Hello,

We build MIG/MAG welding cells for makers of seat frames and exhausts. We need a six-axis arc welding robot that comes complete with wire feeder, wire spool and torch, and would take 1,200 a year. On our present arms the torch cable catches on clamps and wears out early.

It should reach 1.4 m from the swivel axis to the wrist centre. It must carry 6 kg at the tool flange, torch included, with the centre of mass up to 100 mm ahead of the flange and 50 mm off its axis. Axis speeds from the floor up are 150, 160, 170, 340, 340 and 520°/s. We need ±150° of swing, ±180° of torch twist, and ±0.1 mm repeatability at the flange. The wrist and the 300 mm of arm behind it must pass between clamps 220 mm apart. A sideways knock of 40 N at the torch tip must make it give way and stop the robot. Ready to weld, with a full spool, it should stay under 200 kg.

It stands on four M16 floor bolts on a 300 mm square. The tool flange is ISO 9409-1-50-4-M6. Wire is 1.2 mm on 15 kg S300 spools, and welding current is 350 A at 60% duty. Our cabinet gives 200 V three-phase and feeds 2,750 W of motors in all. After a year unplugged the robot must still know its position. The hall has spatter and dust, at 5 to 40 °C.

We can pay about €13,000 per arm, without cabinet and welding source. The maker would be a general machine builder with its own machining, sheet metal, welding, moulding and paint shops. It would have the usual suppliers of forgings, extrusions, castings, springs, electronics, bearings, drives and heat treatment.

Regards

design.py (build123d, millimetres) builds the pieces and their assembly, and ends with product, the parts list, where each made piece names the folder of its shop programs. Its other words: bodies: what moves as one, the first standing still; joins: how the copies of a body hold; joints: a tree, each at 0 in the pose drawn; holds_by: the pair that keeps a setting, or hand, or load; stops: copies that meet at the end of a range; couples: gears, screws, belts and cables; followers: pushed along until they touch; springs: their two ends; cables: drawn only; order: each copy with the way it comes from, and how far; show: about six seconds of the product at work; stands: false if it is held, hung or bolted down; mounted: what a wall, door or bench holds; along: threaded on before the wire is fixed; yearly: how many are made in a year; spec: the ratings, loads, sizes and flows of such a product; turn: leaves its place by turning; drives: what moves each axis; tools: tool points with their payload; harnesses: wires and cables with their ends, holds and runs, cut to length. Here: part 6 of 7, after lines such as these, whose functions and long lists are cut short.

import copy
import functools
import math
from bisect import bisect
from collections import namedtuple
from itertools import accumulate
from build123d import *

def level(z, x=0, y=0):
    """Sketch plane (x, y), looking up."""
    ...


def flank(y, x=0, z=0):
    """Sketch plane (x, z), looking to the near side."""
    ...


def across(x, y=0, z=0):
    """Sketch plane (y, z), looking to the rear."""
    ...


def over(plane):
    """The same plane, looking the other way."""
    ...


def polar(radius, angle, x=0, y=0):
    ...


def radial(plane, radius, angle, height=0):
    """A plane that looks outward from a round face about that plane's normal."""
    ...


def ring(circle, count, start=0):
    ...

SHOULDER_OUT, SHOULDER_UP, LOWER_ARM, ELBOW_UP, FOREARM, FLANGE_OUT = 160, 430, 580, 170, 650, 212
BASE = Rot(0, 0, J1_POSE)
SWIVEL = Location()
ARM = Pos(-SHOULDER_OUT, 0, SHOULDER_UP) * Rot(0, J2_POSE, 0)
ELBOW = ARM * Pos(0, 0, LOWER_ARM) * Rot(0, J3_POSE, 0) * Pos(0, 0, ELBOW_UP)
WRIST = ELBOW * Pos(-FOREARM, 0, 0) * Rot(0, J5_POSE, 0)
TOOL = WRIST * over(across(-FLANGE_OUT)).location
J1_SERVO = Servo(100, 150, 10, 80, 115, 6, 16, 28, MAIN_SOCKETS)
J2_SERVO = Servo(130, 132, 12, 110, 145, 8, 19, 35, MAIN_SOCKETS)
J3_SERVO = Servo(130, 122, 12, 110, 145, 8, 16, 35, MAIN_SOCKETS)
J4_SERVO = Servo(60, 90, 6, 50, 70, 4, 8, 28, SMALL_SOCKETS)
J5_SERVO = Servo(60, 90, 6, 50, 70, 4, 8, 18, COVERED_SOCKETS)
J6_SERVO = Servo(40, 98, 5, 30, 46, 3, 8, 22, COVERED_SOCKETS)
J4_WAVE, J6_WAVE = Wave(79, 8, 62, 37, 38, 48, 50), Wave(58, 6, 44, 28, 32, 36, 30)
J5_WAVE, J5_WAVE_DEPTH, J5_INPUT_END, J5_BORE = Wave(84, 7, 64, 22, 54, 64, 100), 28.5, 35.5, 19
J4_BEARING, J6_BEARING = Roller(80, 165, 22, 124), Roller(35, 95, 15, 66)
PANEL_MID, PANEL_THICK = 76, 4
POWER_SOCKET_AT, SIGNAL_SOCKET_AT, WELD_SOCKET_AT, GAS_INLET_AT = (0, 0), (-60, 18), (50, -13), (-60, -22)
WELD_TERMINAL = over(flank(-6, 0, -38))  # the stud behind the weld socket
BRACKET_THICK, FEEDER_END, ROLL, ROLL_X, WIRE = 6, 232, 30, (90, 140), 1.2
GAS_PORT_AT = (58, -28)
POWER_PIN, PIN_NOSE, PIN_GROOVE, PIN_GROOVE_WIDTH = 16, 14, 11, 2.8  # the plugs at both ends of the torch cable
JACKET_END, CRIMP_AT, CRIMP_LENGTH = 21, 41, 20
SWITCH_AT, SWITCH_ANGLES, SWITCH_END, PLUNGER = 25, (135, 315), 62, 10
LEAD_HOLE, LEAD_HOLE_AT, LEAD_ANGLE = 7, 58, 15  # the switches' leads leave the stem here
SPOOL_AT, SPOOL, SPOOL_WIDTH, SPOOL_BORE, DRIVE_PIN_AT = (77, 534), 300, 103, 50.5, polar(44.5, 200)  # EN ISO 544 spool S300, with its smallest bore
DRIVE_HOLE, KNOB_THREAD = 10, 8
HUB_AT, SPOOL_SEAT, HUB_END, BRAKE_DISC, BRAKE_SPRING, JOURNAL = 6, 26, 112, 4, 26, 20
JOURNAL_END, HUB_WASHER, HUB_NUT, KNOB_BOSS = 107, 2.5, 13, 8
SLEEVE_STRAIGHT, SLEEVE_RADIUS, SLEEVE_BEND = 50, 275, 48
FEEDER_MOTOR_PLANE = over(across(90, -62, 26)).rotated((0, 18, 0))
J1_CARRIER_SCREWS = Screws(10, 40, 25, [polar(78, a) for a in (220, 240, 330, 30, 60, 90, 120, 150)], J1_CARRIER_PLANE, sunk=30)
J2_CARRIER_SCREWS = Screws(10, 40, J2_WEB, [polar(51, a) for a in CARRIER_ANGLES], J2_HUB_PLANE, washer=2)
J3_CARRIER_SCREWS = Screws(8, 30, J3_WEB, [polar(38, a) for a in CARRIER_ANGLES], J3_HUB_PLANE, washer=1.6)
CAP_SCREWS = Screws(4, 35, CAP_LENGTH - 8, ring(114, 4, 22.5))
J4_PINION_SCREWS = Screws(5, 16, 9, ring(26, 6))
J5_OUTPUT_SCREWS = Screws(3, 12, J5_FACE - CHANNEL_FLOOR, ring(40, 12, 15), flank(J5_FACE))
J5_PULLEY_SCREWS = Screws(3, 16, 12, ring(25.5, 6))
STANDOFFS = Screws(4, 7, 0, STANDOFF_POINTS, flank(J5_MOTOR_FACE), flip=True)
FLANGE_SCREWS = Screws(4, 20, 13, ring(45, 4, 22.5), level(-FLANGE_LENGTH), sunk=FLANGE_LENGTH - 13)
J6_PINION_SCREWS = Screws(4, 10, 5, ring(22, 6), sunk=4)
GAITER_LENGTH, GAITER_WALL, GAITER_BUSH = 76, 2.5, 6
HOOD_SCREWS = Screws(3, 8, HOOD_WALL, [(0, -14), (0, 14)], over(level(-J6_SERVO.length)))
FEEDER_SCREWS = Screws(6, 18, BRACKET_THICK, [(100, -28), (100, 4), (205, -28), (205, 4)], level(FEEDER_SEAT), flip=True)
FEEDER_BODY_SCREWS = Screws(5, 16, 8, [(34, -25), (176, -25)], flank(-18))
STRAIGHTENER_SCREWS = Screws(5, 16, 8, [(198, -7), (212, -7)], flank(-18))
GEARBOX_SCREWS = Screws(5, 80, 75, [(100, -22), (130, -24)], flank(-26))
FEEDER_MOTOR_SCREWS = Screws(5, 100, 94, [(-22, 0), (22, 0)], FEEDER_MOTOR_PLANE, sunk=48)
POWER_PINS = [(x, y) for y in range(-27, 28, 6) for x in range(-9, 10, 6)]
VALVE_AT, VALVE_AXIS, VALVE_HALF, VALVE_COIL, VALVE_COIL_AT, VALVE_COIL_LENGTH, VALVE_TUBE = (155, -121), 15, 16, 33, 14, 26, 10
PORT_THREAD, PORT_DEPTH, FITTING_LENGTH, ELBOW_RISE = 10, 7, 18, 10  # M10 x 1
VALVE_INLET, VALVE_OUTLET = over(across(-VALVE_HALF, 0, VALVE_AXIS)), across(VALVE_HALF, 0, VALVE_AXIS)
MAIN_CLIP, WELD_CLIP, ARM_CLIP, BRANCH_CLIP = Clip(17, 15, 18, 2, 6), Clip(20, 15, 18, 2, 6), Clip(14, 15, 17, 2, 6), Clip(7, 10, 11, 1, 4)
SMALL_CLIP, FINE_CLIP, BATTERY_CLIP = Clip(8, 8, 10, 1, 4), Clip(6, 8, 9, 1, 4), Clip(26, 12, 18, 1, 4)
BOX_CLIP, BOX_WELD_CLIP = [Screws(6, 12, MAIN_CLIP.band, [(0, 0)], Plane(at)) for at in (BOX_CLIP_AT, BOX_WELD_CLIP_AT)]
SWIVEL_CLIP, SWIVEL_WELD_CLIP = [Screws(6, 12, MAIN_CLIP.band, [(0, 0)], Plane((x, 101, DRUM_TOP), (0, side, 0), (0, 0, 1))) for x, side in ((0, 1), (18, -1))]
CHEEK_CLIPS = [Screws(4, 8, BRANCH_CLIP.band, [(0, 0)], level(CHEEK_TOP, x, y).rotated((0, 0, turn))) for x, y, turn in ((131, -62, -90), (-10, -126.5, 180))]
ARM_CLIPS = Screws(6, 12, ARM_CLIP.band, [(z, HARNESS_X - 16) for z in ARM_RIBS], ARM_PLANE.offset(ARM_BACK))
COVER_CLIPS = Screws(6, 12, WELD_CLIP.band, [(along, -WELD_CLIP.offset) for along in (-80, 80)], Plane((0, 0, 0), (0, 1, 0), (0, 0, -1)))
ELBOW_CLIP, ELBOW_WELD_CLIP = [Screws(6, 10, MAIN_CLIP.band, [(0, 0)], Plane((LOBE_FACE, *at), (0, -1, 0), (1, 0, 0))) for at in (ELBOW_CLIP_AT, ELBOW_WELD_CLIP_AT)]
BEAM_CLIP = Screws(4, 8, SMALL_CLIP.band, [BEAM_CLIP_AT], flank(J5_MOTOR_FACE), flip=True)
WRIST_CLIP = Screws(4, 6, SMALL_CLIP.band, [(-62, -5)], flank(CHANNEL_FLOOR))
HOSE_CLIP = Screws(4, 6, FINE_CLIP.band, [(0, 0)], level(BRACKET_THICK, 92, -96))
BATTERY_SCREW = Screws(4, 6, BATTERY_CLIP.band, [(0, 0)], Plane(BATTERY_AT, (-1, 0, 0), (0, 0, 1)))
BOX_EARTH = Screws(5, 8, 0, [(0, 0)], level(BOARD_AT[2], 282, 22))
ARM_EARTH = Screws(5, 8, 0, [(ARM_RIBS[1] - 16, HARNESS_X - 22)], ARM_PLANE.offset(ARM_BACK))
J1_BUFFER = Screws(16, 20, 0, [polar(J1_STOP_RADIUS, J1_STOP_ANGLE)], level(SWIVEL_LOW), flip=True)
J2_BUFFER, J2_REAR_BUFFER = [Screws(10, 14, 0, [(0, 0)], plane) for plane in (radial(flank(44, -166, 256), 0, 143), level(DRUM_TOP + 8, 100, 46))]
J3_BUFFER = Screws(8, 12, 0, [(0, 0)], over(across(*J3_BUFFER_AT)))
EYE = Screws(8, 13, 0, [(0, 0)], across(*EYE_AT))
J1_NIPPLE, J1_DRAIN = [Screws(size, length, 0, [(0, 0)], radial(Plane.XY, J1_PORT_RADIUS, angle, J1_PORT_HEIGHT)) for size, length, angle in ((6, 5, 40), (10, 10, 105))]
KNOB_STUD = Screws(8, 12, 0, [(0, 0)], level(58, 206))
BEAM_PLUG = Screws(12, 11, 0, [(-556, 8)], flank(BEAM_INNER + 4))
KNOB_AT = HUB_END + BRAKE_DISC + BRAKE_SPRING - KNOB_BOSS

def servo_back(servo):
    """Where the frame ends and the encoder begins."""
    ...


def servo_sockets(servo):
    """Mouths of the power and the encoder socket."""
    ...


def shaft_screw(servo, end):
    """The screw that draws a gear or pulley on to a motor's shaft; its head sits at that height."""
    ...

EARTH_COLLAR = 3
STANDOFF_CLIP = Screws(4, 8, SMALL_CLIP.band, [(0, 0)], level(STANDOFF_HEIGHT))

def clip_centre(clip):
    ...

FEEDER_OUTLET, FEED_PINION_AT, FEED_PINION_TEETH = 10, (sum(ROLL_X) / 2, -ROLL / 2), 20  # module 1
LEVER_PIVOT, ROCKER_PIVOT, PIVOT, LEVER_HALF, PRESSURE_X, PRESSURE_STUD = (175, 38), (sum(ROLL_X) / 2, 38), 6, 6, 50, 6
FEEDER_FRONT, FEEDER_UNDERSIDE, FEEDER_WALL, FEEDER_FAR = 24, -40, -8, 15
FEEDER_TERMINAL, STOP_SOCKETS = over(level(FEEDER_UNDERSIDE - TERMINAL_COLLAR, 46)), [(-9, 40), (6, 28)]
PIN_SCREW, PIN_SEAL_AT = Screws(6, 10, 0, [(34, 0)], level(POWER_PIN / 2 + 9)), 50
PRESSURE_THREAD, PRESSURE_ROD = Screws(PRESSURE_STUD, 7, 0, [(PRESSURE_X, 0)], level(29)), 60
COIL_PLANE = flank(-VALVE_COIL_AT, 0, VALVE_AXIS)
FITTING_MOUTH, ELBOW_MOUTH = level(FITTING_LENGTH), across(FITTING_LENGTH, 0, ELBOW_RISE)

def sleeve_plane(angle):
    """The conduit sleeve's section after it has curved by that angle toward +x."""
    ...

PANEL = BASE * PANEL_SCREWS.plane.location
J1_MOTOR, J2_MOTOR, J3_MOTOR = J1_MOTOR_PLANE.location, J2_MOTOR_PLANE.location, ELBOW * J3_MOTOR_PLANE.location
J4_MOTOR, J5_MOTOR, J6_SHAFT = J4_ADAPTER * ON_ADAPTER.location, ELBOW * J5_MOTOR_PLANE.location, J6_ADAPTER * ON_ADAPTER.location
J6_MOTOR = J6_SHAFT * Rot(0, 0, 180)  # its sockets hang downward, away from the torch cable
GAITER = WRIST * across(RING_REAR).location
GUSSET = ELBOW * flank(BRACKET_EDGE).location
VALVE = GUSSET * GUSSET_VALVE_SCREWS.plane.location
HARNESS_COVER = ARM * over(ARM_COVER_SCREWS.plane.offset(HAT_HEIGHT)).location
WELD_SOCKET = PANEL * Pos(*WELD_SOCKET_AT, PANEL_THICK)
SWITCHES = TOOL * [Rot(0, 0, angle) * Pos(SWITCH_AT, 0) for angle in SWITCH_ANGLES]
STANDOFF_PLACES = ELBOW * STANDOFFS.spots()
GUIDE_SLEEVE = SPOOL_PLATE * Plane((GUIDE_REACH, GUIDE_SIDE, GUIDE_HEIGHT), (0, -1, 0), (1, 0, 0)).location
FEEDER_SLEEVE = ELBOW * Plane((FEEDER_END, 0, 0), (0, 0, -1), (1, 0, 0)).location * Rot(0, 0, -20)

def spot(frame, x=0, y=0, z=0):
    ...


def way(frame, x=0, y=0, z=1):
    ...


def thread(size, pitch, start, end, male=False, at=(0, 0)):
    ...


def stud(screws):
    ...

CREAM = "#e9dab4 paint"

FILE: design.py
J1_SERVO_NAME, J2_SERVO_NAME, J3_SERVO_NAME, J4_SERVO_NAME, J5_SERVO_NAME, J6_SERVO_NAME = [
    f"AC servo motor 200 V {watts} W, {torque} N m, {top} rpm top speed, frame {servo.frame}, with shaft seal, 24 V brake and 17-bit absolute encoder" for servo, watts, torque, top in (
        (J1_SERVO, 750, 2.39, 5000), (J2_SERVO, 1000, 6.4, 4000), (J3_SERVO, 600, 2.9, 3000), (J4_SERVO, 150, 0.48, 6000), (J5_SERVO, 150, 0.48, 6000), (J6_SERVO, 100, 0.32, 6000))]
J1_REDUCER_NAME = "two-stage cycloidal reducer, hollow and sealed, with centre gear and pinion, 120 to 1, 490 N m"
J2_REDUCER_NAME = "two-stage cycloidal reducer with input gear, 121 to 1, 600 N m"
J3_REDUCER_NAME = "two-stage cycloidal reducer with input gear, 105 to 1, 245 N m"
J4_REDUCER_NAME = "strain wave reducer, closed unit 17, 50 to 1, 21 N m"
J5_REDUCER_NAME = "strain wave reducer, size 17 with 19 mm bore and piloted output, 100 to 1, 31 N m"
J6_REDUCER_NAME = "strain wave reducer, closed unit 14, 30 to 1, 4 N m"
J4_BEARING_NAME = "sealed crossed roller bearing 80 x 165 x 22 with screw holes"
J6_BEARING_NAME = "sealed crossed roller bearing 35 x 95 x 15 with screw holes"
FEEDER_NAME = "insulated four-roll wire feeder with sprung pressure lever, worm gearbox, straightener and DC motor 24 V 80 W"
COUPLING_NAME = "wire conduit end coupling M12 with rubber bend sleeve"
VALVE_NAME = "gas solenoid valve 2/2, 24 V 5 W, with M10 x 1 ports"
SWITCH_NAME = "plunger limit switch M4, 24 V 20 mA, with solder pins"
SPOOL_NAME = "spool S300 with 15 kg of 1.2 mm welding wire"
CONDUIT_ENDS = [sleeve * sleeve_plane(SLEEVE_BEND).location for sleeve in (GUIDE_SLEEVE, FEEDER_SLEEVE)]
# x, y, z, bearing and climb of the conduit's free loop. It is 2125 long between the sleeves, for the whole travel of J2 and J3;
# its slack hangs across behind the swivel, out to the far side
CONDUIT_LOOP = [(654, -239, 755, 28, -32), (749, -162, 653, 50, -45), (813, -50, 529, 71, -43), (833, 89, 417, 91, -32),
                (806, 243, 356, 108, -8), (744, 375, 376, 122, 27), (680, 445, 475, 153, 63), (632, 435, 605, 227, 65),
                (583, 352, 743, 243, 47), (518, 223, 868, 243, 38), (457, 91, 988, 248, 45), (403, -10, 1127, 227, 54)]

# Supplies. All come from the controller's cabinet through the sockets in the base, but the encoders' backup:
#   200 V three-phase from six servo amplifiers: J1 5 A, J2 7 A, J3 4 A on AWG18; J4 and J5 1.2 A, J6 0.9 A on AWG22; three times that at peak
#   24 V from the six brake relays, 0.8 A (J1 to J3) and 0.3 A (J4 to J6) on AWG24 or AWG22; a brake holds when its current is off
#   5 V, 0.1 A, and RS-485 from each amplifier to its encoder, each on a twisted pair with a screen of its own; 3.6 V, 0.05 mA each, from the battery board
#   24 V from the welding source: 3.4 A from its feed control to the feeder's motor, 0.2 A to the gas valve
#   welding current, 350 A at 60% duty or 270 A rms, on two cables of 35 mm2 that run apart from all these; it returns through the work's own cable
# The cabinet fuses each rail. Box, lower arm and every motor have their own earth wire; diodes and a resistor guard the cell.
# The cabinet's and the pendant's stop buttons and the torch's shock switches open the cabinet's stop circuit, which drops the amplifiers' contactors and the brake relays.
PHASE_AMPS, TORCH_STRANDS, WELD_AMPS = (5, 7, 4, 1.2, 1.2, 0.9), 9, 270
MOTORS = [(J1_MOTOR, J1_SERVO), (J2_MOTOR, J2_SERVO), (J3_MOTOR, J3_SERVO), (J4_MOTOR, J4_SERVO), (J5_MOTOR, J5_SERVO), (J6_MOTOR, J6_SERVO)]
FEEDER_MOTOR = ELBOW * FEEDER_MOTOR_PLANE.location
GAS_HOSE, STRAND_PINS = {"kind": "black PU hose", "d": 6}, ring(14, TORCH_STRANDS)


def end(on, by, frame, plane, pins=()):
    """Wires leave along the plane's normal."""
    mouth = frame * plane.location
    places = {"pins": {str(k): spot(mouth, *pin) for k, pin in enumerate(pins, 1)}} if pins else {}
    return {"on": on, "by": by, "at": spot(mouth), "out": way(mouth), "row": way(mouth, 1, 0, 0), **places}


def panel_end(on, by, at, pins=()):
    return end(on, by, PANEL, over(level(PANEL_THICK - 10, *at)), pins)


def motor_ends(*axes):
    return {f"J{k} {name}": end("J4 end cap-1" if k == 4 else f"J{k} motor frame-1", plug, frame, Plane(mouth, (0, 1, 0), (0, 0, 1)))
            for k, (frame, servo) in enumerate(MOTORS, 1) if k in axes for name, plug, mouth in zip(("power", "encoder"), servo.sockets, servo_sockets(servo))}


def lug(on, size, place, out=(-1, 0, 0)):
    return {"on": on, "by": f"ring M{size}", "at": spot(place), "out": way(place, *out), "row": way(place)}


def clipped(by, place, clip):
    return {"by": by, "at": spot(place, *clip_centre(clip)), "along": way(place, 1, 0, 0)}


def breakout(frame, at, along):
    return {"at": spot(frame, *at), "along": way(frame, *along)}


def led(frame, *points):
    return [spot(frame, *point) for point in points]


def round_stem(*points):
    """Points (radius, angle, height) about the torch's stem."""
    return [spot(TOOL, *polar(r, angle), z) for r, angle, z in points]


def braided(*via):
    return {"via": list(via), "cover": "braid"}


def sleeved(*via):
    """A closed sheath against spatter and chafing; a round plug's gland grips and seals it."""
    return {"via": list(via), "cover": "sleeve"}


def motor_wires(k, source, first, to):
    size, brake_size, amps, brake = "AWG18" if k < 4 else "AWG22", "AWG22" if k == 4 else "AWG24", PHASE_AMPS[k - 1], 0.8 if k < 4 else 0.3
    power = [("U", size, "red", amps), ("V", size, "white", amps), ("W", size, "black", amps), ("PE", size, "green-yellow", 0),
             ("brake+", brake_size, "yellow", brake), ("brake-", brake_size, "blue", brake)]
    return [[f"J{k} {net}", f"{source}.{first + pin}", f"{to}.{1 + pin}", f"{gauge} PTFE flex {colour}", load] for pin, (net, gauge, colour, load) in enumerate(power)]


def backup_wires(source, first, to, to_first):
    return [[net, f"{source}.{first + pin}", f"{to}.{to_first + pin}", f"AWG26 PTFE flex {colour}", 0.001] for pin, (net, colour) in enumerate((("VBAT", "orange"), ("GND", "brown")))]


def screened_pair(net, source, first, to, to_first, amps=0.02):
    """Its screen has a contact of its own at both ends, and is earthed in the cabinet."""
    cores = (("+", "blue", amps), ("-", "white", amps), (" screen", "screen", 0))
    return {"kind": "2x0.08 screened twisted robot cable", "d": 2.3, "from": source, "to": to,
            "cores": [[net + name, str(first + pin), str(to_first + pin), colour, load] for pin, (name, colour, load) in enumerate(cores)]}


def encoder_pairs(k, source, first, to, to_first):
    return [screened_pair(f"J{k} 5V", source, first, to, to_first, 0.1), screened_pair(f"J{k} SD", source, first + 3, to, to_first + 3)]


def two_wires(net, source, first_pin, to, gauge, amps):
    return [[net + sign, f"{source}.{first_pin + k}", f"{to}.{1 + k}", f"{gauge} PTFE flex {colour}", amps] for k, (sign, colour) in enumerate(zip("+-", ("red", "black")))]


# Axis, its two plugs in the arm's harness, and the encoder's first contact; J6 goes on from an inline plug in the forearm, which frees the wrist and the belt.
AXIS_PLUGS = [(k, f"J{k} power", f"J{k} encoder", 1) for k in range(1, 6)] + [(6, "J6 plug", "J6 plug", 7)]
J6_PLUG, SWITCH_PLUG = level(28, -331, 105).rotated((0, 150, 0)), Plane((*polar(22, 75), 69), (0, 0, 1), (*polar(1, 165), 0))
ARM_HARNESS = {
    "name": "Arm", "after": "Wire clip-3",
    "ends": {
        "power": panel_end("Power socket-1", "ferrule", POWER_SOCKET_AT, POWER_PINS + [(0, -33), (0, 33)]),
        "signal": panel_end("Signal socket-1", "ferrule", SIGNAL_SOCKET_AT, ring(20, 20) + ring(14, 14) + ring(8, 7)),
        "gas": panel_end("Gas inlet-1", "fitting", GAS_INLET_AT),
        "backup": {"board": "Battery board-1", "ref": "J3"},
        "box earth": lug("Earth stud-1", 5, BASE * BOX_EARTH.spots(EARTH_COLLAR)[0]),
        "arm earth": lug("Earth stud-2", 5, ARM * ARM_EARTH.spots(EARTH_COLLAR)[0]),
        **motor_ends(1, 2, 3, 4, 5),
        "J6 plug": end("J5 motor plate-1", "Micro-Fit 2x7", ELBOW, J6_PLUG) | {"mates": "Wrist lead.plug"},
        "feeder stop": end("Feeder body-1", "M8 3", ELBOW, over(across(FEEDER_FRONT, *STOP_SOCKETS[0]))),
        "feeder motor": end("Feeder motor-1", "lead", FEEDER_MOTOR, over(flank(30, 0, 50))),
        "valve": end("Valve coil-1", "lead", VALVE, radial(COIL_PLANE, VALVE_COIL / 2, 180, 7)),
        "valve in": end("Gas valve-1", "fitting", VALVE * VALVE_INLET.location, FITTING_MOUTH) | {"drawn": "Hose fitting-1"},
    },
    "holds": {
        "base": clipped("Harness clip-1", BASE * BOX_CLIP.spots()[0], MAIN_CLIP),
        "swivel": clipped("Harness clip-2", SWIVEL_CLIP.spots()[0], MAIN_CLIP),
        "cheek rear": clipped("Branch clip-1", CHEEK_CLIPS[0].spots()[0], BRANCH_CLIP),
        "cheek front": clipped("Branch clip-2", CHEEK_CLIPS[1].spots()[0], BRANCH_CLIP),
        "arm low": clipped("Arm clip-1", ARM * ARM_CLIPS.spots()[0], ARM_CLIP),
        "arm high": clipped("Arm clip-2", ARM * ARM_CLIPS.spots()[1], ARM_CLIP),
        "elbow": clipped("Arm clip-3", ELBOW * ELBOW_CLIP.spots()[0], ARM_CLIP),
        "beam": clipped("Beam clip-1", ELBOW * BEAM_CLIP.spots()[0], SMALL_CLIP),
        "J1": breakout(SWIVEL, (140, 40, 294), (0, -1, 0)),
        "J2": breakout(SWIVEL, (-62, -108, 375), (0, 0, 1)),
        "near side": breakout(ELBOW, (-25, -45, -55), (0, -1, 0)),
        "J3": breakout(ELBOW, (62, -72, -92), (1, 0, -0.5)),
        "J5": breakout(ELBOW, (-318, 84, 23), (-1, -1, 0)),
    },
    "runs": [
        ["power", 140, "base"], ["signal", 150, "base"], ["gas", 150, "base"], ["backup", 90, "base"], ["box earth", 90, "base"], ["arm low", 150, "arm earth"],
        # J1 winds and unwinds a loose turn on the base's floor; J2 and J3 bend the bundle in loops on the far side.
        braided("base", 840, *led(BASE, (145, -5, 45), (80, 50, 30), (0, 92, 26), (-65, 65, 26), (-92, 0, 26), (-72, -55, 28), (-35, -62, 38), (-14, -28, 66), (-11, 3, 115)),
                *led(SWIVEL, (-11, 3, 220), (-16, 28, 276)), "swivel"),
        braided("swivel", 525, *led(SWIVEL, (-35, 175, 305), (-130, 190, 380), (-150, 130, 470), (-112, 100, 570)), "arm low", 175, "arm high",
                445, *led(ARM, (35, 104, 480), (0, 150, 570)), *led(ELBOW, (-25, 180, -100), (-42, 140, -45)), "elbow"),
        braided("swivel", 270, *led(SWIVEL, (10, 150, 272), (70, 140, 270), (125, 95, 288)), "J1", 110, "cheek rear", 210, *led(SWIVEL, (125, -120, 324), (70, -137, 324)), "cheek front", 90, "J2"),
        sleeved("J1", 80, "J1 power"), sleeved("J1", 90, "J1 encoder"), sleeved("J2", 85, "J2 power"), sleeved("J2", 70, "J2 encoder"),
        ["elbow", 155, *led(ELBOW, (-48, 35, -10), (-40, 15, 35)), "feeder stop"], braided("elbow", 135, *led(ELBOW, (-38, 15, -52)), "near side", 105, *led(ELBOW, (20, -58, -72)), "J3"),
        sleeved("near side", 110, "J4 power"), sleeved("near side", 80, "J4 encoder"), sleeved("near side", 100, *led(ELBOW, (15, -58, -30)), "feeder motor"),
        sleeved("J3", 95, "J3 power"), sleeved("J3", 105, "J3 encoder"),
        sleeved("J3", 104, *led(ELBOW, (105, -84, -128)), "valve"), ["J3", 70, "valve in"],
        # J4 twists the wrist's wires in its bore.
        braided("elbow", 360, *led(ELBOW, (-48, 30, -22), (-75, 20, -10), (-215, 22, -2), (-248, 38, 3), (-246, 80, 22)), "beam"),
        ["beam", 55, "J5"], ["J5", 55, "J5 power"], ["J5", 55, "J5 encoder"], ["beam", 75, *led(ELBOW, (-310, 107, 8)), "J6 plug"],
    ],
    "wires": [*[wire for k, power, encoder, first in AXIS_PLUGS for wire in motor_wires(k, "power", 6 * k - 5, power) + backup_wires("backup", 2 * k - 1, encoder, first + 6)],
              *two_wires("feed", "power", 37, "feeder motor", "AWG18", 3.4), *two_wires("gas", "power", 39, "valve", "AWG24", 0.2),
              ["PE", "power.41", "box earth.1", "AWG16 green-yellow", 0], ["PE", "power.42", "arm earth.1", "AWG18 PTFE flex green-yellow", 0]],
    "cables": [*[pair for k, _, encoder, first in AXIS_PLUGS for pair in encoder_pairs(k, "signal", 6 * k - 5, encoder, first)],
               screened_pair("stop", "signal", 37, "feeder stop", 1), GAS_HOSE | {"from": "gas", "to": "valve in"}],
}
WRIST_LEAD = {
    "name": "Wrist lead", "after": "Wire clip-3",
    "ends": {"plug": end("J5 motor plate-1", "Micro-Fit 2x7", ELBOW, over(J6_PLUG)) | {"mates": "Arm.J6 plug"}, **motor_ends(6)},
    "holds": {"belt rear": clipped("Wire clip-2", STANDOFF_PLACES[1] * STANDOFF_CLIP.spots()[0], FINE_CLIP),
              "belt front": clipped("Wire clip-1", STANDOFF_PLACES[0] * STANDOFF_CLIP.spots()[0], FINE_CLIP),
              "wrist": clipped("Wire clip-3", WRIST * WRIST_CLIP.spots()[0], FINE_CLIP), "J6": breakout(WRIST, (-118, 16, -103), (1, -0.4, -0.1))},
    "runs": [braided("plug", 125, *led(ELBOW, (-355, 116, 53), (-395, 123, 48)), "belt rear", 170, "belt front", 210, *led(ELBOW, (-638, 129, 0), (-FOREARM, 115, 0), (-FOREARM, 46, 0)), *led(WRIST, (-14, 32, 1)), "wrist",
                     182, *led(WRIST, (-118, 33, 0), (-138, 33, -22), (-138, 26, -52), (-137, 24.5, -84)), "J6"), ["J6", 41, "J6 power"], ["J6", 48, "J6 encoder"]],
    "wires": motor_wires(6, "plug", 1, "J6 power") + backup_wires("plug", 13, "J6 encoder", 7),
    "cables": encoder_pairs(6, "plug", 7, "J6 encoder", 1),
}
# The welding lead has lugs at both ends, and clips and loops of its own outside the arm's harness.
WELD_LEAD = {
    "name": "Weld lead", "after": "Weld clip-4",
    "ends": {"socket": lug("Weld socket-1", 10, WELD_SOCKET * WELD_TERMINAL.location, (0, 1, 0)) | {"after": "@panel"}, "feeder": lug("Power block-1", 10, ELBOW * FEEDER_TERMINAL.location)},
    "holds": {"base": clipped("Weld clip-1", BASE * BOX_WELD_CLIP.spots()[0], WELD_CLIP), "swivel": clipped("Weld clip-2", SWIVEL_WELD_CLIP.spots()[0], WELD_CLIP),
              "arm low": clipped("Weld clip-3", HARNESS_COVER * COVER_CLIPS.spots()[0], WELD_CLIP), "arm high": clipped("Weld clip-4", HARNESS_COVER * COVER_CLIPS.spots()[1], WELD_CLIP),
              "elbow": clipped("Weld clip-5", ELBOW * ELBOW_WELD_CLIP.spots()[0], WELD_CLIP)},
    "runs": [["socket", 59, "base", 940, *led(BASE, (135, 52, 58), (85, 85, 60), (0, 120, 62), (-85, 85, 62), (-120, 0, 60), (-85, -85, 56), (-25, -100, 52), (10, -50, 62), (11, -3, 115)),
              *led(SWIVEL, (11, -3, 220), (24, 28, 276)), "swivel", 620, *led(SWIVEL, (15, 205, 305), (-120, 235, 380), (-150, 175, 475), (-112, 140, 570)), "arm low", 162, "arm high",
              520, *led(ARM, (35, 145, 480), (0, 195, 570)), *led(ELBOW, (-25, 220, -80), (-42, 165, -5)), "elbow", 155, *led(ELBOW, (-40, 45, -8), (-24, 14, -38)), "feeder"]],
    "wires": [["weld", "socket.1", "feeder.1", "35 mm2 silicone flex black", WELD_AMPS / 2]] * 2,
}
# The torch cable is coaxial: copper strands and the switches' leads lie loose in the jacket round a core tube, so that it can twist.
# The jacket slides in the gaiter and the tool flange, so that the cable can follow the shock sensor.
# The tube carries the gas round the wire's liner; tube and strands are crimped to the power pin and to the nipple
TORCH_CABLE = {
    "name": "Torch cable", "after": "@cable end",
    "ends": {"feeder": end("Power pin-1", "mould", ELBOW, over(across(FEEDER_OUTLET)), STRAND_PINS), "stem": end("Crimp sleeve-1", "mould", TOOL, over(level(CRIMP_AT)), STRAND_PINS),
             "stop": end("Feeder body-1", "M8 3", ELBOW, over(across(FEEDER_FRONT, *STOP_SOCKETS[1]))) | {"keyed": "pins, where the arm's plug has sleeves"},
             "switch": end("Torch stem-1", "PicoBlade 2", TOOL, over(SWITCH_PLUG)) | {"mates": "Switch lead.plug"}},
    "holds": {"outlet": breakout(ELBOW, (FEEDER_OUTLET - 22, 0, 0), (-1, 0, 0)), "jacket": breakout(TOOL, (0, 0, JACKET_END), (0, 0, 1))},
    "runs": [["feeder", 22, "outlet"], {"via": ["outlet", 928, *led(ELBOW, (-200, -4, 0), (-273, -8, 16), (-337, -16, 52), (-409, -15, 79), (-480, -15, 92), (-542, -15, 80), (-607, -10, 42), (-657, -5, -16)),
                                              *led(GAITER, (0, 0, GAITER_LENGTH), (0, 0, 0)), "jacket"], "cover": "conduit 21"},
             ["jacket", CRIMP_AT - JACKET_END, "stem"], ["outlet", 35, "stop"],
             ["jacket", 69, *round_stem((10.5, LEAD_ANGLE, 44), (11, LEAD_ANGLE, 53), (16, LEAD_ANGLE, LEAD_HOLE_AT), (22, 32, 65)), "switch"]],
    "wires": [["weld", f"feeder.{k + 1}", f"stem.{k + 1}", "10 mm2 PTFE flex black", WELD_AMPS / TORCH_STRANDS] for k in range(TORCH_STRANDS)] + two_wires("stop", "stop", 1, "switch", "AWG26", 0.02),
    "cables": [{"kind": "torsion-rated PTFE core hose", "d": 7, "from": "feeder", "to": "stem"}],
}
# The two switches stand in series.
SWITCH_LEAD = {
    "name": "Switch lead", "after": "Shock switch-2",
    "ends": {"plug": end("Torch stem-1", "PicoBlade 2", TOOL, SWITCH_PLUG) | {"mates": "Torch cable.switch"},
             **{f"switch {k}": end(f"Shock switch-{k}", "solder", place, level(SWITCH_END)) | {"pitch": 2} for k, place in enumerate(SWITCHES, 1)}},
    "holds": {"fork": breakout(TOOL, (*polar(22, 115), 74), (*polar(1, 205), 0))},
    "runs": [["plug", 15, "fork"], ["fork", 16, "switch 1"], ["fork", 85, *round_stem(*[(21, angle, 75) for angle in range(160, 300, 40)]), "switch 2"]],
    "wires": [["stop+", "plug.1", "switch 1.1", "AWG26 PTFE flex red", 0.02], ["stop link", "switch 1.2", "switch 2.1", "AWG26 PTFE flex white", 0.02],
              ["stop-", "plug.2", "switch 2.2", "AWG26 PTFE flex black", 0.02]],
}
VALVE_HOSE = {
    "name": "Valve hose", "after": "Hose clip-1",
    "ends": {"valve": end("Gas valve-1", "fitting", VALVE * VALVE_OUTLET.location, ELBOW_MOUTH) | {"drawn": "Hose elbow-1"}, "feeder": end("Feeder body-1", "fitting", ELBOW, flank(-28, *GAS_PORT_AT))},
    "holds": {"gusset": clipped("Hose clip-1", GUSSET * HOSE_CLIP.plane.location, FINE_CLIP)},
    "runs": [["valve", 115, *led(ELBOW, (170, -74, -78), (140, -70, -75)), "gusset", 115, *led(ELBOW, (64, -72, -68), (58, -70, -40)), "feeder"]],
    "cables": [GAS_HOSE | {"from": "valve", "to": "feeder"}],
}
BATTERY_LEAD = {
    "name": "Battery lead", "after": "Battery screw-1",
    "ends": {"cell": end("Battery-1", "lead", BASE * BATTERY_SCREW.plane.location, across(25, *clip_centre(BATTERY_CLIP)[1:])), "board": {"board": "Battery board-1", "ref": "J1"}},
    "runs": [["cell", 210, *led(BASE, (205, 45, 24), (204, -40, 24), (222, -56, 50)), "board"]],
    "wires": [["CELL1", "cell.1", "board.1", "AWG26 red", 0.001], ["GND", "cell.2", "board.2", "AWG26 black", 0.001]],
}
HARNESSES = [ARM_HARNESS, WRIST_LEAD, WELD_LEAD, TORCH_CABLE, SWITCH_LEAD, VALVE_HOSE, BATTERY_LEAD]


product = {
    "name": "Six-axis arc welding robot with through-arm torch cable, 1.4 m reach",
    "yearly": 1200,
    "pieces": {
        "Base": {"folder": "base", "material": "ductile iron", "finish": CREAM},
        "J1 reducer case": {"bought": J1_REDUCER_NAME, "material": "alloy steel", "finish": "grey steel", "grams": 3808},
        "J1 output seal": {"bought": J1_REDUCER_NAME, "material": "rubber NBR", "finish": "black rubber", "grams": 10},
        "J1 carrier": {"bought": J1_REDUCER_NAME, "material": "alloy steel", "finish": "bright steel", "grams": 5440, "threads": J1_CARRIER_SCREWS.on(Plane.XY).threads()},
        "J1 main bearing": {"bought": J1_REDUCER_NAME, "material": "bearing steel", "finish": "ground steel", "grams": 408},
        "J1 crank": {"bought": J1_REDUCER_NAME, "material": "alloy steel", "finish": "blackened steel", "grams": 190},
        "J1 cycloid disc": {"bought": J1_REDUCER_NAME, "material": "bearing steel", "finish": "ground steel", "grams": 1224},
        "J1 input gear": {"bought": J1_REDUCER_NAME, "material": "alloy steel", "finish": "blackened steel", "grams": 90},
        "J1 shaft screw": {"bought": "ISO4762 M4x30", "finish": "blackened steel"},
        "J1 case O-ring": {"bought": "ORING 186.5x2"},
        "J1 motor O-ring": {"bought": "ORING 85x2"},
        "J1 centre gear": {"bought": J1_REDUCER_NAME, "material": "alloy steel", "finish": "blackened steel", "grams": 1050},
        "J1 case screw": {"bought": "ISO4762 M8x35", "finish": "blackened steel"},
        "Harness clip": {"bought": "P-clip 17 mm, rubber-lined steel, for M6", "material": "steel", "finish": "zinc steel", "grams": 15},
        "Weld clip": {"bought": "P-clip 20 mm, rubber-lined steel, for M6", "material": "steel", "finish": "zinc steel", "grams": 17},
        "Box clip screw": {"bought": "ISO4762 M6x12", "finish": "blackened steel"},
        "Connector box": {"folder": "connector_box", "material": "aluminium A356", "finish": CREAM},
        "Box screw": {"bought": "ISO4762 M6x20", "finish": "blackened steel"},
        "Battery board": {"folder": "battery_board", "material": "FR4", "finish": "green plastic"},
        "Board screw": {"bought": "ISO4762 M3x8", "finish": "zinc steel"},
        "Battery": {"bought": "lithium battery pack ER26500, 3.6 V 8.5 Ah, with lead", "material": "lithium cell", "finish": "#5b3a8c plastic", "grams": 55},
        "Battery clip": {"bought": "P-clip 26 mm, nylon, for M4", "material": "PA6", "finish": "black plastic", "grams": 2},
        "Battery screw": {"bought": "ISO4762 M4x6", "finish": "blackened steel"},
        "Earth stud": {"bought": "earth stud M5 with collar and nut", "material": "brass", "finish": "brass", "grams": 6, "threads": stud(BOX_EARTH)},
        "Battery lid": {"folder": "battery_lid", "material": "steel DC01", "finish": CREAM},
        "Lid screw": {"bought": "ISO4762 M4x12", "finish": "blackened steel"},
        "Connector plate": {"folder": "connector_plate", "material": "mild steel S235", "finish": CREAM},
        "Panel screw": {"bought": "ISO4762 M4x14", "finish": "blackened steel"},
        "Power socket": {"bought": "heavy-duty bulkhead socket, 40 crimp contacts and earth, 250 V 10 A", "material": "aluminium", "finish": "grey paint", "grams": 160},
        "Signal socket": {"bought": "circular flange socket, 41 crimp contacts, 60 V 3 A", "material": "brass", "finish": "nickel", "grams": 45},
        "Weld socket": {"bought": "insulated welding panel socket 50-70 with M10 stud, 400 A at 60%", "material": "brass", "finish": "black plastic", "grams": 140},
        "Gas inlet": {"bought": "flanged bulkhead push-in fitting for 6 mm hose", "material": "brass", "finish": "brass", "grams": 35},
        "Socket screw": {"bought": "ISO4762 M3x8", "finish": "zinc steel"},
        "Swivel": {"folder": "swivel", "material": "ductile iron", "finish": CREAM},
        "J1 carrier screw": {"bought": "ISO4762 M10x40", "finish": "blackened steel"},
        "J1 liner": {"folder": "j1_liner", "material": "aluminium 6061-T6", "finish": "aluminium"},
        "Liner grommet": {"bought": "ribbed NBR grommet for a tube of 49 mm bore", "material": "rubber NBR", "finish": "black rubber", "grams": 6},
        "J1 liner seal": {"bought": "shaft seal 54 x 62 x 6, NBR", "material": "rubber NBR", "finish": "black rubber", "grams": 6},
        "J1 motor frame": {"bought": J1_SERVO_NAME, "material": "aluminium", "finish": "#3c4650 paint", "grams": 1458},
        "J1 stator": {"bought": J1_SERVO_NAME, "material": "electrical steel", "finish": "copper", "grams": 1890},
        "J1 brake": {"bought": J1_SERVO_NAME, "material": "steel", "finish": "zinc steel", "grams": 810},
        "J1 encoder": {"bought": J1_SERVO_NAME, "material": "FR4", "finish": "green plastic", "grams": 108},
        "J1 motor bearing": {"bought": J1_SERVO_NAME, "material": "bearing steel", "finish": "ground steel", "grams": 36},
        "J1 rotor": {"bought": J1_SERVO_NAME, "material": "steel", "finish": "bright steel", "grams": 1026, "threads": shaft_screw(J1_SERVO, J1_SERVO.reach + 1).threads()},
        "J1 motor screw": {"bought": "ISO4762 M6x20", "finish": "blackened steel"},
        "J2 reducer case": {"bought": J2_REDUCER_NAME, "material": "alloy steel", "finish": "grey steel", "grams": 2408},
        "J2 output seal": {"bought": J2_REDUCER_NAME, "material": "rubber NBR", "finish": "black rubber", "grams": 10},
        "J2 carrier": {"bought": J2_REDUCER_NAME, "material": "alloy steel", "finish": "bright steel", "grams": 3440, "threads": J2_CARRIER_SCREWS.on(Plane.XY).threads()},
        "J2 main bearing": {"bought": J2_REDUCER_NAME, "material": "bearing steel", "finish": "ground steel", "grams": 258},
        "J2 crank": {"bought": J2_REDUCER_NAME, "material": "alloy steel", "finish": "blackened steel", "grams": 230},
        "J2 cycloid disc": {"bought": J2_REDUCER_NAME, "material": "bearing steel", "finish": "ground steel", "grams": 774},
        "J2 input gear": {"bought": J2_REDUCER_NAME, "material": "alloy steel", "finish": "blackened steel", "grams": 140},
        "J2 shaft screw": {"bought": "ISO4762 M4x55", "finish": "blackened steel"},
        "J2 case O-ring": {"bought": "ORING 146.5x2"},
        "J2 motor O-ring": {"bought": "ORING 115x2"},
        "J2 case screw": {"bought": "ISO4762 M8x35", "finish": "blackened steel"},
        "J2 motor frame": {"bought": J2_SERVO_NAME, "material": "aluminium", "finish": "black paint", "grams": 1890, "threads": CAP_SCREWS.on(over(level(servo_back(J2_SERVO)))).threads()},
        "J2 stator": {"bought": J2_SERVO_NAME, "material": "electrical steel", "finish": "copper", "grams": 2450},
        "J2 brake": {"bought": J2_SERVO_NAME, "material": "steel", "finish": "zinc steel", "grams": 1050},
        "J2 encoder": {"bought": J2_SERVO_NAME, "material": "FR4", "finish": "green plastic", "grams": 140},
        "J2 motor bearing": {"bought": J2_SERVO_NAME, "material": "bearing steel", "finish": "ground steel", "grams": 61},
        "J2 rotor": {"bought": J2_SERVO_NAME, "material": "steel", "finish": "bright steel", "grams": 1330, "threads": shaft_screw(J2_SERVO, J2_SERVO.reach + 1).threads()},
        "J2 motor screw": {"bought": "ISO4762 M8x20", "finish": "blackened steel"},
        "Motor cover": {"folder": "motor_cover", "material": "PC-ABS V0", "finish": "black plastic"},
        "J2 cover screw": {"bought": "ISO4762 M4x35", "finish": "blackened steel"},
        "Swivel cover": {"folder": "swivel_cover", "material": "steel DC01", "finish": CREAM},
        "Swivel cover screw": {"bought": "ISO4762 M4x10", "finish": "blackened steel"},
        "Swivel clip screw": {"bought": "ISO4762 M6x12", "finish": "blackened steel"},
        "Branch clip": {"bought": "P-clip 7 mm, rubber-lined steel, for M4", "material": "steel", "finish": "zinc steel", "grams": 4},
        "Branch clip screw": {"bought": "ISO4762 M4x8", "finish": "blackened steel"},

        "Grease nipple": {"bought": "grease nipple M6, cone head", "material": "steel", "finish": "brass", "grams": 3, "threads": stud(J1_NIPPLE)},
        "J1 buffer": {"bought": "stop pin 26 x 22, polyurethane on a 12.9 steel core with M16 stud", "material": "steel", "finish": "#b07d2b plastic", "grams": 80, "threads": stud(J1_BUFFER)},
        "J2 buffer": {"bought": "stop buffer 40 x 20, polyurethane on a steel M10 stud", "material": "TPU", "finish": "#b07d2b plastic", "grams": 55, "threads": stud(J2_BUFFER)},
        "Lifting eye": {"bought": "lifting eye bolt M8", "material": "steel", "finish": "zinc steel", "grams": 55, "threads": stud(EYE)},
        "Post spacer": {"folder": "post_spacer", "material": "aluminium 6061-T6", "finish": CREAM},
        "Spool post": {"folder": "spool_post", "material": "mild steel S235", "finish": CREAM},
        "Post screw": {"bought": "ISO4762 M12x75", "finish": "zinc steel"},
        "Spool plate": {"folder": "spool_plate", "material": "mild steel S235", "finish": CREAM},
        "Plate screw": {"bought": "ISO4762 M6x12", "finish": "blackened steel"},
        "Spool guard": {"folder": "spool_guard", "material": "steel DC01", "finish": "#8f734d paint"},
        "Spool spindle": {"folder": "spool_spindle", "material": "free-cutting steel 11SMnPb30", "finish": "zinc steel", "threads": [thread(16, 2, -28, -6, male=True), thread(KNOB_THREAD, 1.25, JOURNAL_END + HUB_WASHER, KNOB_AT + 15, male=True)]},
        "Spindle nut": {"bought": "ISO4032 M16"},
        "Spool hub": {"folder": "spool_hub", "material": "acetal (POM)", "finish": "black plastic", "threads": [thread(KNOB_THREAD, 1.25, SPOOL_SEAT, HUB_AT, at=DRIVE_PIN_AT)]},
        "Hub washer": {"bought": "large washer 8.4 x 30 x 2.5", "material": "steel", "finish": "zinc steel", "grams": 12},
        "Hub nut": {"bought": "ISO4032 M8"},
        "Drive pin": {"bought": "ROD M8x140"},
        "Spool": {"bought": SPOOL_NAME, "material": "PS", "finish": "white plastic", "grams": 750},
        "Wire coil": {"bought": SPOOL_NAME, "material": "steel", "finish": "copper", "grams": 15000},
        "Spool brake disc": {"folder": "spool_brake_disc", "material": "mild steel S235", "finish": "blackened steel"},
        "Spool spring": {"folder": "spool_spring", "material": "spring steel", "finish": "blackened steel"},
        "Spool knob": {"folder": "spool_knob", "material": "aluminium 6061-T6", "finish": "aluminium", "threads": [thread(KNOB_THREAD, 1.25, 0, 16)]},
        "Conduit coupling": {"bought": COUPLING_NAME, "material": "PA6", "finish": "black plastic", "grams": 50, "threads": [thread(12, 1.75, 0, -12, male=True)]},
        "Conduit sleeve": {"bought": COUPLING_NAME, "material": "rubber", "finish": "black rubber", "grams": 90},
        "Sleeve nut": {"bought": "ISO4035 M12"},
        "Lower arm": {"folder": "lower_arm", "material": "aluminium A356", "finish": CREAM},
        "J2 carrier screw": {"bought": "ISO4762 M10x40", "finish": "blackened steel"},
        "J3 carrier screw": {"bought": "ISO4762 M8x30", "finish": "blackened steel"},
        "J2 carrier washer": {"bought": "ISO7089 M10"},  # 300 HV, so that the heads don't sink into the casting
        "J3 carrier washer": {"bought": "ISO7089 M8"},
        "J2 dowel": {"bought": "diamond locating pin 8 x 20, hardened", "material": "tool steel", "finish": "ground steel", "grams": 7},
        "J3 dowel": {"bought": "diamond locating pin 6 x 12, hardened", "material": "tool steel", "finish": "ground steel", "grams": 2.3},
        "J2 hub cap": {"folder": "j2_hub_cap", "material": "steel DC01", "finish": CREAM},
        "J2 cap screw": {"bought": "ISO4762 M4x10", "finish": "blackened steel"},
        "J3 hub cap": {"folder": "j3_hub_cap", "material": "steel DC01", "finish": CREAM},
        "J3 cap screw": {"bought": "ISO4762 M4x10", "finish": "blackened steel"},
        "Arm clip": {"bought": "P-clip 14 mm, rubber-lined steel, for M6", "material": "steel", "finish": "zinc steel", "grams": 13},
        "Arm clip screw": {"bought": "ISO4762 M6x12", "finish": "blackened steel"},
        "Harness cover": {"folder": "harness_cover", "material": "steel DC01", "finish": CREAM},
        "Harness cover screw": {"bought": "ISO4762 M4x10", "finish": "blackened steel"},
        "Cover nut": {"bought": "hexagon weld nut M6, DIN 929", "material": "mild steel", "finish": "steel", "grams": 3, "threads": [thread(6, 1, 0, 5)]},
        "Cover clip screw": {"bought": "ISO4762 M6x12", "finish": "blackened steel"},
        "Pad screw": {"bought": "ISO4026 M10x10", "finish": "blackened steel"},
        "Drain plug": {"bought": "ISO4026 M10x10", "finish": "blackened steel"},
        "Small plug": {"bought": "ISO4026 M5x5", "finish": "blackened steel"},
        "J3 buffer": {"bought": "stop buffer 26 x 22, polyurethane on a steel M8 stud", "material": "TPU", "finish": "#b07d2b plastic", "grams": 25, "threads": stud(J3_BUFFER)},
        "Elbow housing": {"folder": "elbow_housing", "material": "aluminium A356", "finish": CREAM},
        "J3 reducer case": {"bought": J3_REDUCER_NAME, "material": "alloy steel", "finish": "grey steel", "grams": 1176},
        "J3 output seal": {"bought": J3_REDUCER_NAME, "material": "rubber NBR", "finish": "black rubber", "grams": 10},
        "J3 carrier": {"bought": J3_REDUCER_NAME, "material": "alloy steel", "finish": "bright steel", "grams": 1680, "threads": J3_CARRIER_SCREWS.on(Plane.XY).threads()},
        "J3 main bearing": {"bought": J3_REDUCER_NAME, "material": "bearing steel", "finish": "ground steel", "grams": 126},
        "J3 crank": {"bought": J3_REDUCER_NAME, "material": "alloy steel", "finish": "blackened steel", "grams": 130},
        "J3 cycloid disc": {"bought": J3_REDUCER_NAME, "material": "bearing steel", "finish": "ground steel", "grams": 378},
        "J3 input gear": {"bought": J3_REDUCER_NAME, "material": "alloy steel", "finish": "blackened steel", "grams": 80},
        "J3 shaft screw": {"bought": "ISO4762 M4x45", "finish": "blackened steel"},
        "J3 case O-ring": {"bought": "ORING 106.5x2"},
        "J3 motor O-ring": {"bought": "ORING 115x2"},
        "J3 case screw": {"bought": "ISO4762 M6x30", "finish": "blackened steel"},
        "J3 motor frame": {"bought": J3_SERVO_NAME, "material": "aluminium", "finish": "black paint", "grams": 1566, "threads": CAP_SCREWS.on(over(level(servo_back(J3_SERVO)))).threads()},
        "J3 stator": {"bought": J3_SERVO_NAME, "material": "electrical steel", "finish": "copper", "grams": 2030},
        "J3 brake": {"bought": J3_SERVO_NAME, "material": "steel", "finish": "zinc steel", "grams": 870},
        "J3 encoder": {"bought": J3_SERVO_NAME, "material": "FR4", "finish": "green plastic", "grams": 116},
        "J3 motor bearing": {"bought": J3_SERVO_NAME, "material": "bearing steel", "finish": "ground steel", "grams": 43},
        "J3 rotor": {"bought": J3_SERVO_NAME, "material": "steel", "finish": "bright steel", "grams": 1102, "threads": shaft_screw(J3_SERVO, J3_SERVO.reach + 1).threads()},
        "J3 motor screw": {"bought": "ISO4762 M8x25", "finish": "blackened steel"},
        "J3 cover screw": {"bought": "ISO4762 M4x35", "finish": "blackened steel"},
        "Elbow clip screw": {"bought": "ISO4762 M6x10", "finish": "blackened steel"},
        "Drum nose": {"folder": "drum_nose", "material": "aluminium A356", "finish": CREAM},
        "Nose screw": {"bought": "ISO4762 M6x20", "finish": "blackened steel"},
        "J4 lip seal": {"bought": "rotary shaft seal 110 x 130 x 12, NBR", "material": "rubber NBR", "finish": "black rubber", "grams": 80},
        "J4 inner seal": {"bought": "rotary shaft seal 70 x 85 x 8, NBR", "material": "rubber NBR", "finish": "black rubber", "grams": 25},
        "J4 bearing outer ring": {"bought": J4_BEARING_NAME, "material": "bearing steel", "finish": "ground steel", "grams": 1450},
        "J4 bearing inner ring": {"bought": J4_BEARING_NAME, "material": "bearing steel", "finish": "ground steel", "grams": 1150},
        "J4 bearing screw": {"bought": "ISO4762 M5x25", "finish": "blackened steel"},
        "Drum cap": {"folder": "drum_cap", "material": "aluminium 6061-T6", "finish": "aluminium"},
        "J4 liner": {"folder": "j4_liner", "material": "aluminium 6061-T6", "finish": "aluminium"},
        "J4 circular spline": {"bought": J4_REDUCER_NAME, "material": "alloy steel", "finish": "grey steel", "grams": 476},
        "J4 flexspline": {"bought": J4_REDUCER_NAME, "material": "alloy steel", "finish": "bright steel", "grams": 136, "threads": J4_PINION_SCREWS.on(level(J4_WAVE.length)).threads()},
        "J4 wave generator": {"bought": J4_REDUCER_NAME, "material": "bearing steel", "finish": "ground steel", "grams": 68},
        "J4 reducer screw": {"bought": "ISO4762 M4x16", "finish": "blackened steel"},
        "J4 pinion": {"folder": "j4_pinion", "material": "alloy steel 42CrMo4", "finish": "steel"},
        "J4 pinion screw": {"bought": "ISO4762 M5x16", "finish": "blackened steel"},
        "J4 adapter": {"folder": "j4_adapter", "material": "aluminium 6061-T6", "finish": "aluminium"},
        "J4 motor screw": {"bought": "ISO4762 M4x14", "finish": "blackened steel"},
        "J4 motor flange": {"bought": J4_SERVO_NAME, "material": "aluminium", "finish": "aluminium", "grams": 80},
        "J4 motor frame": {"bought": J4_SERVO_NAME, "material": "aluminium", "finish": "black paint", "grams": 50},
        "J4 brake case": {"bought": J4_SERVO_NAME, "material": "aluminium", "finish": "aluminium", "grams": 119},
        "J4 end cap": {"bought": J4_SERVO_NAME, "material": "aluminium", "finish": "black paint", "grams": 75},
        "J4 stator": {"bought": J4_SERVO_NAME, "material": "electrical steel", "finish": "copper", "grams": 420},
        "J4 brake": {"bought": J4_SERVO_NAME, "material": "steel", "finish": "zinc steel", "grams": 180},
        "J4 encoder": {"bought": J4_SERVO_NAME, "material": "FR4", "finish": "green plastic", "grams": 24},
        "J4 motor bearing": {"bought": J4_SERVO_NAME, "material": "bearing steel", "finish": "ground steel", "grams": 5},
        "J4 rotor": {"bought": J4_SERVO_NAME, "material": "steel", "finish": "bright steel", "grams": 228, "threads": shaft_screw(J4_SERVO, J4_SERVO.reach + 1).threads()},
        "J4 shaft screw": {"bought": "ISO4762 M3x8", "finish": "blackened steel"},
        "J4 adapter screw": {"bought": "ISO4762 M4x16", "finish": "blackened steel"},
        "Feeder bracket": {"folder": "feeder_bracket", "material": "mild steel S235", "finish": CREAM},
        "Bracket gusset": {"folder": "bracket_gusset", "material": "mild steel S235", "finish": CREAM},
        "Bracket screw": {"bought": "ISO4762 M8x20", "finish": "blackened steel"},
        "Feeder base": {"bought": FEEDER_NAME, "material": "PA6-GF30", "finish": "#b5301f plastic", "grams": 400, "threads": FEEDER_SCREWS.threads() + GEARBOX_SCREWS.threads()},
        "Feeder screw": {"bought": "ISO4762 M6x18", "finish": "blackened steel"},
        "Feeder body": {"bought": FEEDER_NAME, "material": "PA6-GF30", "finish": "black plastic", "grams": 330, "threads": FEEDER_BODY_SCREWS.threads() + PRESSURE_THREAD.threads()},
        "Feeder body screw": {"bought": "ISO4762 M5x16", "finish": "zinc steel"},
        "Feeder gearbox": {"bought": FEEDER_NAME, "material": "aluminium", "finish": "#c9ced2 paint", "grams": 700, "threads": FEEDER_MOTOR_SCREWS.threads()},
        "Gearbox screw": {"bought": "ISO4762 M5x80", "finish": "zinc steel"},
        "Feeder motor": {"bought": FEEDER_NAME, "material": "steel", "finish": "black paint", "grams": 1600},
        "Feeder motor screw": {"bought": "ISO4762 M5x100", "finish": "blackened steel"},
        "Wire straightener": {"bought": FEEDER_NAME, "material": "PA6-GF30", "finish": "#dcdcdc plastic", "grams": 160, "threads": [{"male": False, "d": 12, "pitch": 1.75, "from": [FEEDER_END, 0, 0], "to": [FEEDER_END - 14, 0, 0]}] + STRAIGHTENER_SCREWS.threads() + KNOB_STUD.threads()},
        "Straightener knob": {"bought": FEEDER_NAME, "material": "PA6", "finish": "black plastic", "grams": 15, "threads": stud(KNOB_STUD)},
        "Feed pinion": {"bought": FEEDER_NAME, "material": "PA6-GF30", "finish": "black plastic", "grams": 10},
        "Feed roll": {"bought": FEEDER_NAME, "material": "tool steel", "finish": "bright steel", "grams": 80},
        "Pressure roll": {"bought": FEEDER_NAME, "material": "tool steel", "finish": "bright steel", "grams": 70},
        "Roll rocker": {"bought": FEEDER_NAME, "material": "steel", "finish": "zinc steel", "grams": 120},
        "Pressure lever": {"bought": FEEDER_NAME, "material": "PA6-GF30", "finish": "black plastic", "grams": 35},
        "Pressure rod": {"bought": "ROD M6x60"},
        "Pressure spring": {"bought": "compression spring 14 x 2.2, 5 active coils, free length 31", "material": "spring steel", "finish": "blackened steel", "grams": 8},
        "Pressure knob": {"bought": FEEDER_NAME, "material": "PA6", "finish": "black plastic", "grams": 15, "threads": [thread(PRESSURE_STUD, 1, 0, 20)]},
        "Feeder cover": {"bought": FEEDER_NAME, "material": "PC", "finish": "black plastic", "grams": 45},
        "Power block": {"bought": FEEDER_NAME, "material": "brass", "finish": "brass", "grams": 250, "threads": [thread(PIN_SCREW.size, 1, 18, POWER_PIN / 2 - 1, at=PIN_SCREW.points[0])]},
        "Terminal boot": {"bought": "rubber boot for an M10 welding terminal", "material": "rubber", "finish": "black rubber", "grams": 25},
        "Power pin": {"bought": "MIG torch power pin 16 mm with crimp barrel, 400 A", "material": "brass", "finish": "brass", "grams": 85},
        "Power pin O-ring": {"bought": "ORING 11x2"},
        "Power pin screw": {"bought": "ISO4026 M6x10"},
        "Gas valve": {"bought": VALVE_NAME, "material": "brass", "finish": "brass", "grams": 130, "threads": [
            {"male": False, "d": PORT_THREAD, "pitch": 1, "from": spot(port.location), "to": spot(port.location, z=-PORT_DEPTH - 2)} for port in (VALVE_INLET, VALVE_OUTLET)]},
        "Valve coil": {"bought": VALVE_NAME, "material": "steel", "finish": "zinc steel", "grams": 90},
        "Hose fitting": {"bought": "straight push-in fitting M10 x 1 for 6 mm hose", "material": "brass", "finish": "brass", "grams": 14, "threads": [thread(PORT_THREAD, 1, 0, -PORT_DEPTH, male=True)]},
        "Hose elbow": {"bought": "swivel elbow push-in fitting M10 x 1 for 6 mm hose", "material": "brass", "finish": "nickel", "grams": 20, "threads": [thread(PORT_THREAD, 1, 0, -PORT_DEPTH, male=True)]},
        "Hose clip": {"bought": "P-clip 6 mm, nylon, for M4", "material": "PA6", "finish": "black plastic", "grams": 1},
        "Hose clip screw": {"bought": "ISO4762 M4x6", "finish": "blackened steel"},
        "Valve screw": {"bought": "ISO4762 M4x10", "finish": "blackened steel"},
        "J4 spindle": {"folder": "j4_spindle", "material": "steel C45", "finish": "steel"},
        "J4 gear": {"folder": "j4_gear", "material": "alloy steel 42CrMo4", "finish": "steel"},
        "J4 gear screw": {"bought": "ISO4762 M5x55", "finish": "blackened steel"},
        "Forearm": {"folder": "forearm", "material": "aluminium A356", "finish": CREAM},
        "Root screw": {"bought": "ISO4762 M5x100", "finish": "blackened steel"},
        "Inspection plug": {"bought": "screw plug M12 with collar", "material": "brass", "finish": "copper", "grams": 18, "threads": stud(BEAM_PLUG)},
        "J5 circular spline": {"bought": J5_REDUCER_NAME, "material": "alloy steel", "finish": "grey steel", "grams": 620},
        "J5 flexspline": {"bought": J5_REDUCER_NAME, "material": "alloy steel", "finish": "bright steel", "grams": 260, "threads": J5_OUTPUT_SCREWS.on(level(J5_WAVE.length)).threads()},
        "J5 wave generator": {"bought": J5_REDUCER_NAME, "material": "bearing steel", "finish": "ground steel", "grams": 120, "threads": J5_PULLEY_SCREWS.on(over(level(-J5_INPUT_END))).threads()},
        "J5 reducer screw": {"bought": "ISO4762 M3x14", "finish": "blackened steel"},
        "Reducer pulley": {"bought": "timing pulley T5, 24 teeth, flanged, with six screw holes", "material": "aluminium", "finish": "aluminium", "grams": 28},
        "Pulley screw": {"bought": "ISO4762 M3x16", "finish": "blackened steel"},
        "J5 motor frame": {"bought": J5_SERVO_NAME, "material": "aluminium", "finish": "black paint", "grams": 324},
        "J5 stator": {"bought": J5_SERVO_NAME, "material": "electrical steel", "finish": "copper", "grams": 420},
        "J5 brake": {"bought": J5_SERVO_NAME, "material": "steel", "finish": "zinc steel", "grams": 180},
        "J5 encoder": {"bought": J5_SERVO_NAME, "material": "FR4", "finish": "green plastic", "grams": 24},
        "J5 motor bearing": {"bought": J5_SERVO_NAME, "material": "bearing steel", "finish": "ground steel", "grams": 5},
        "J5 rotor": {"bought": J5_SERVO_NAME, "material": "steel", "finish": "bright steel", "grams": 228, "threads": shaft_screw(J5_SERVO, J5_SERVO.reach + 1).threads()},
        "J5 motor screw": {"bought": "ISO4762 M4x10", "finish": "blackened steel"},
        "J5 motor plate": {"folder": "j5_motor_plate", "material": "mild steel S235", "finish": "zinc steel"},
        "Motor plate screw": {"bought": "ISO4762 M4x12", "finish": "blackened steel"},
        "Motor pulley": {"bought": "timing pulley T5, 24 teeth, flanged, keyed 8 mm bore", "material": "aluminium", "finish": "aluminium", "grams": 36},
        "J5 shaft screw": {"bought": "ISO4762 M3x8", "finish": "blackened steel"},
        "Timing belt": {"bought": "timing belt T5, 10 wide, endless, 680 long, 136 teeth", "material": "rubber", "finish": "black rubber", "grams": 16},
        "Standoff": {"bought": "hexagon standoff M4 x 22, male and female", "material": "brass", "finish": "nickel", "grams": 7, "threads": stud(STANDOFFS) + STANDOFF_CLIP.threads()},
        "Wire clip": {"bought": "P-clip 6 mm, nylon, for M4", "material": "PA6", "finish": "black plastic", "grams": 1},
        "Beam clip": {"bought": "P-clip 8 mm, nylon, for M4", "material": "PA6", "finish": "black plastic", "grams": 1},
        "Beam clip screw": {"bought": "ISO4762 M4x8"},
        "Belt cover": {"folder": "belt_cover", "material": "aluminium A356", "finish": CREAM},
        "Belt cover screw": {"bought": "ISO4762 M4x20", "finish": "blackened steel"},
        "Wrist body": {"folder": "wrist_body", "material": "aluminium A356", "finish": CREAM},
        "J5 output screw": {"bought": "ISO4762 M3x12", "finish": "blackened steel"},
        "J5 liner": {"folder": "j5_liner", "material": "aluminium 6061-T6", "finish": "aluminium"},
        "Wrist clip screw": {"bought": "ISO4762 M4x6", "finish": "blackened steel"},
        "Wrist side cover": {"folder": "wrist_side_cover", "material": "aluminium 5052-H32", "finish": CREAM},
        "Side cover screw": {"bought": "ISO4762 M4x8", "finish": "blackened steel"},
        "J6 bearing outer ring": {"bought": J6_BEARING_NAME, "material": "bearing steel", "finish": "ground steel", "grams": 350},
        "J6 bearing inner ring": {"bought": J6_BEARING_NAME, "material": "bearing steel", "finish": "ground steel", "grams": 270, "threads": FLANGE_SCREWS.on(level(J6_BEARING.width)).threads()},
        "J6 bearing screw": {"bought": "ISO4762 M4x18", "finish": "blackened steel"},
        "Wrist front cover": {"folder": "wrist_front_cover", "material": "aluminium 6061-T6", "finish": "black paint"},
        "J6 lip seal": {"bought": "rotary shaft seal 63 x 80 x 8, NBR", "material": "rubber NBR", "finish": "black rubber", "grams": 38},
        "J6 circular spline": {"bought": J6_REDUCER_NAME, "material": "alloy steel", "finish": "grey steel", "grams": 210},
        "J6 flexspline": {"bought": J6_REDUCER_NAME, "material": "alloy steel", "finish": "bright steel", "grams": 60, "threads": J6_PINION_SCREWS.on(level(J6_WAVE.length)).threads()},
        "J6 wave generator": {"bought": J6_REDUCER_NAME, "material": "bearing steel", "finish": "ground steel", "grams": 30},
        "J6 reducer screw": {"bought": "ISO4762 M3x12", "finish": "blackened steel"},
        "J6 pinion": {"folder": "j6_pinion", "material": "alloy steel 42CrMo4", "finish": "steel"},
        "J6 pinion screw": {"bought": "ISO4762 M4x10", "finish": "blackened steel"},
        "J6 adapter": {"folder": "j6_adapter", "material": "aluminium 6061-T6", "finish": CREAM},
        "J6 motor screw": {"bought": "ISO4762 M3x10", "finish": "blackened steel"},
        "J6 motor frame": {"bought": J6_SERVO_NAME, "material": "aluminium", "finish": "black paint", "grams": 167, "threads": HOOD_SCREWS.threads()},
        "J6 stator": {"bought": J6_SERVO_NAME, "material": "electrical steel", "finish": "copper", "grams": 217},
        "J6 brake": {"bought": J6_SERVO_NAME, "material": "steel", "finish": "zinc steel", "grams": 93},
        "J6 encoder": {"bought": J6_SERVO_NAME, "material": "FR4", "finish": "green plastic", "grams": 12},
        "J6 motor bearing": {"bought": J6_SERVO_NAME, "material": "bearing steel", "finish": "ground steel", "grams": 5},
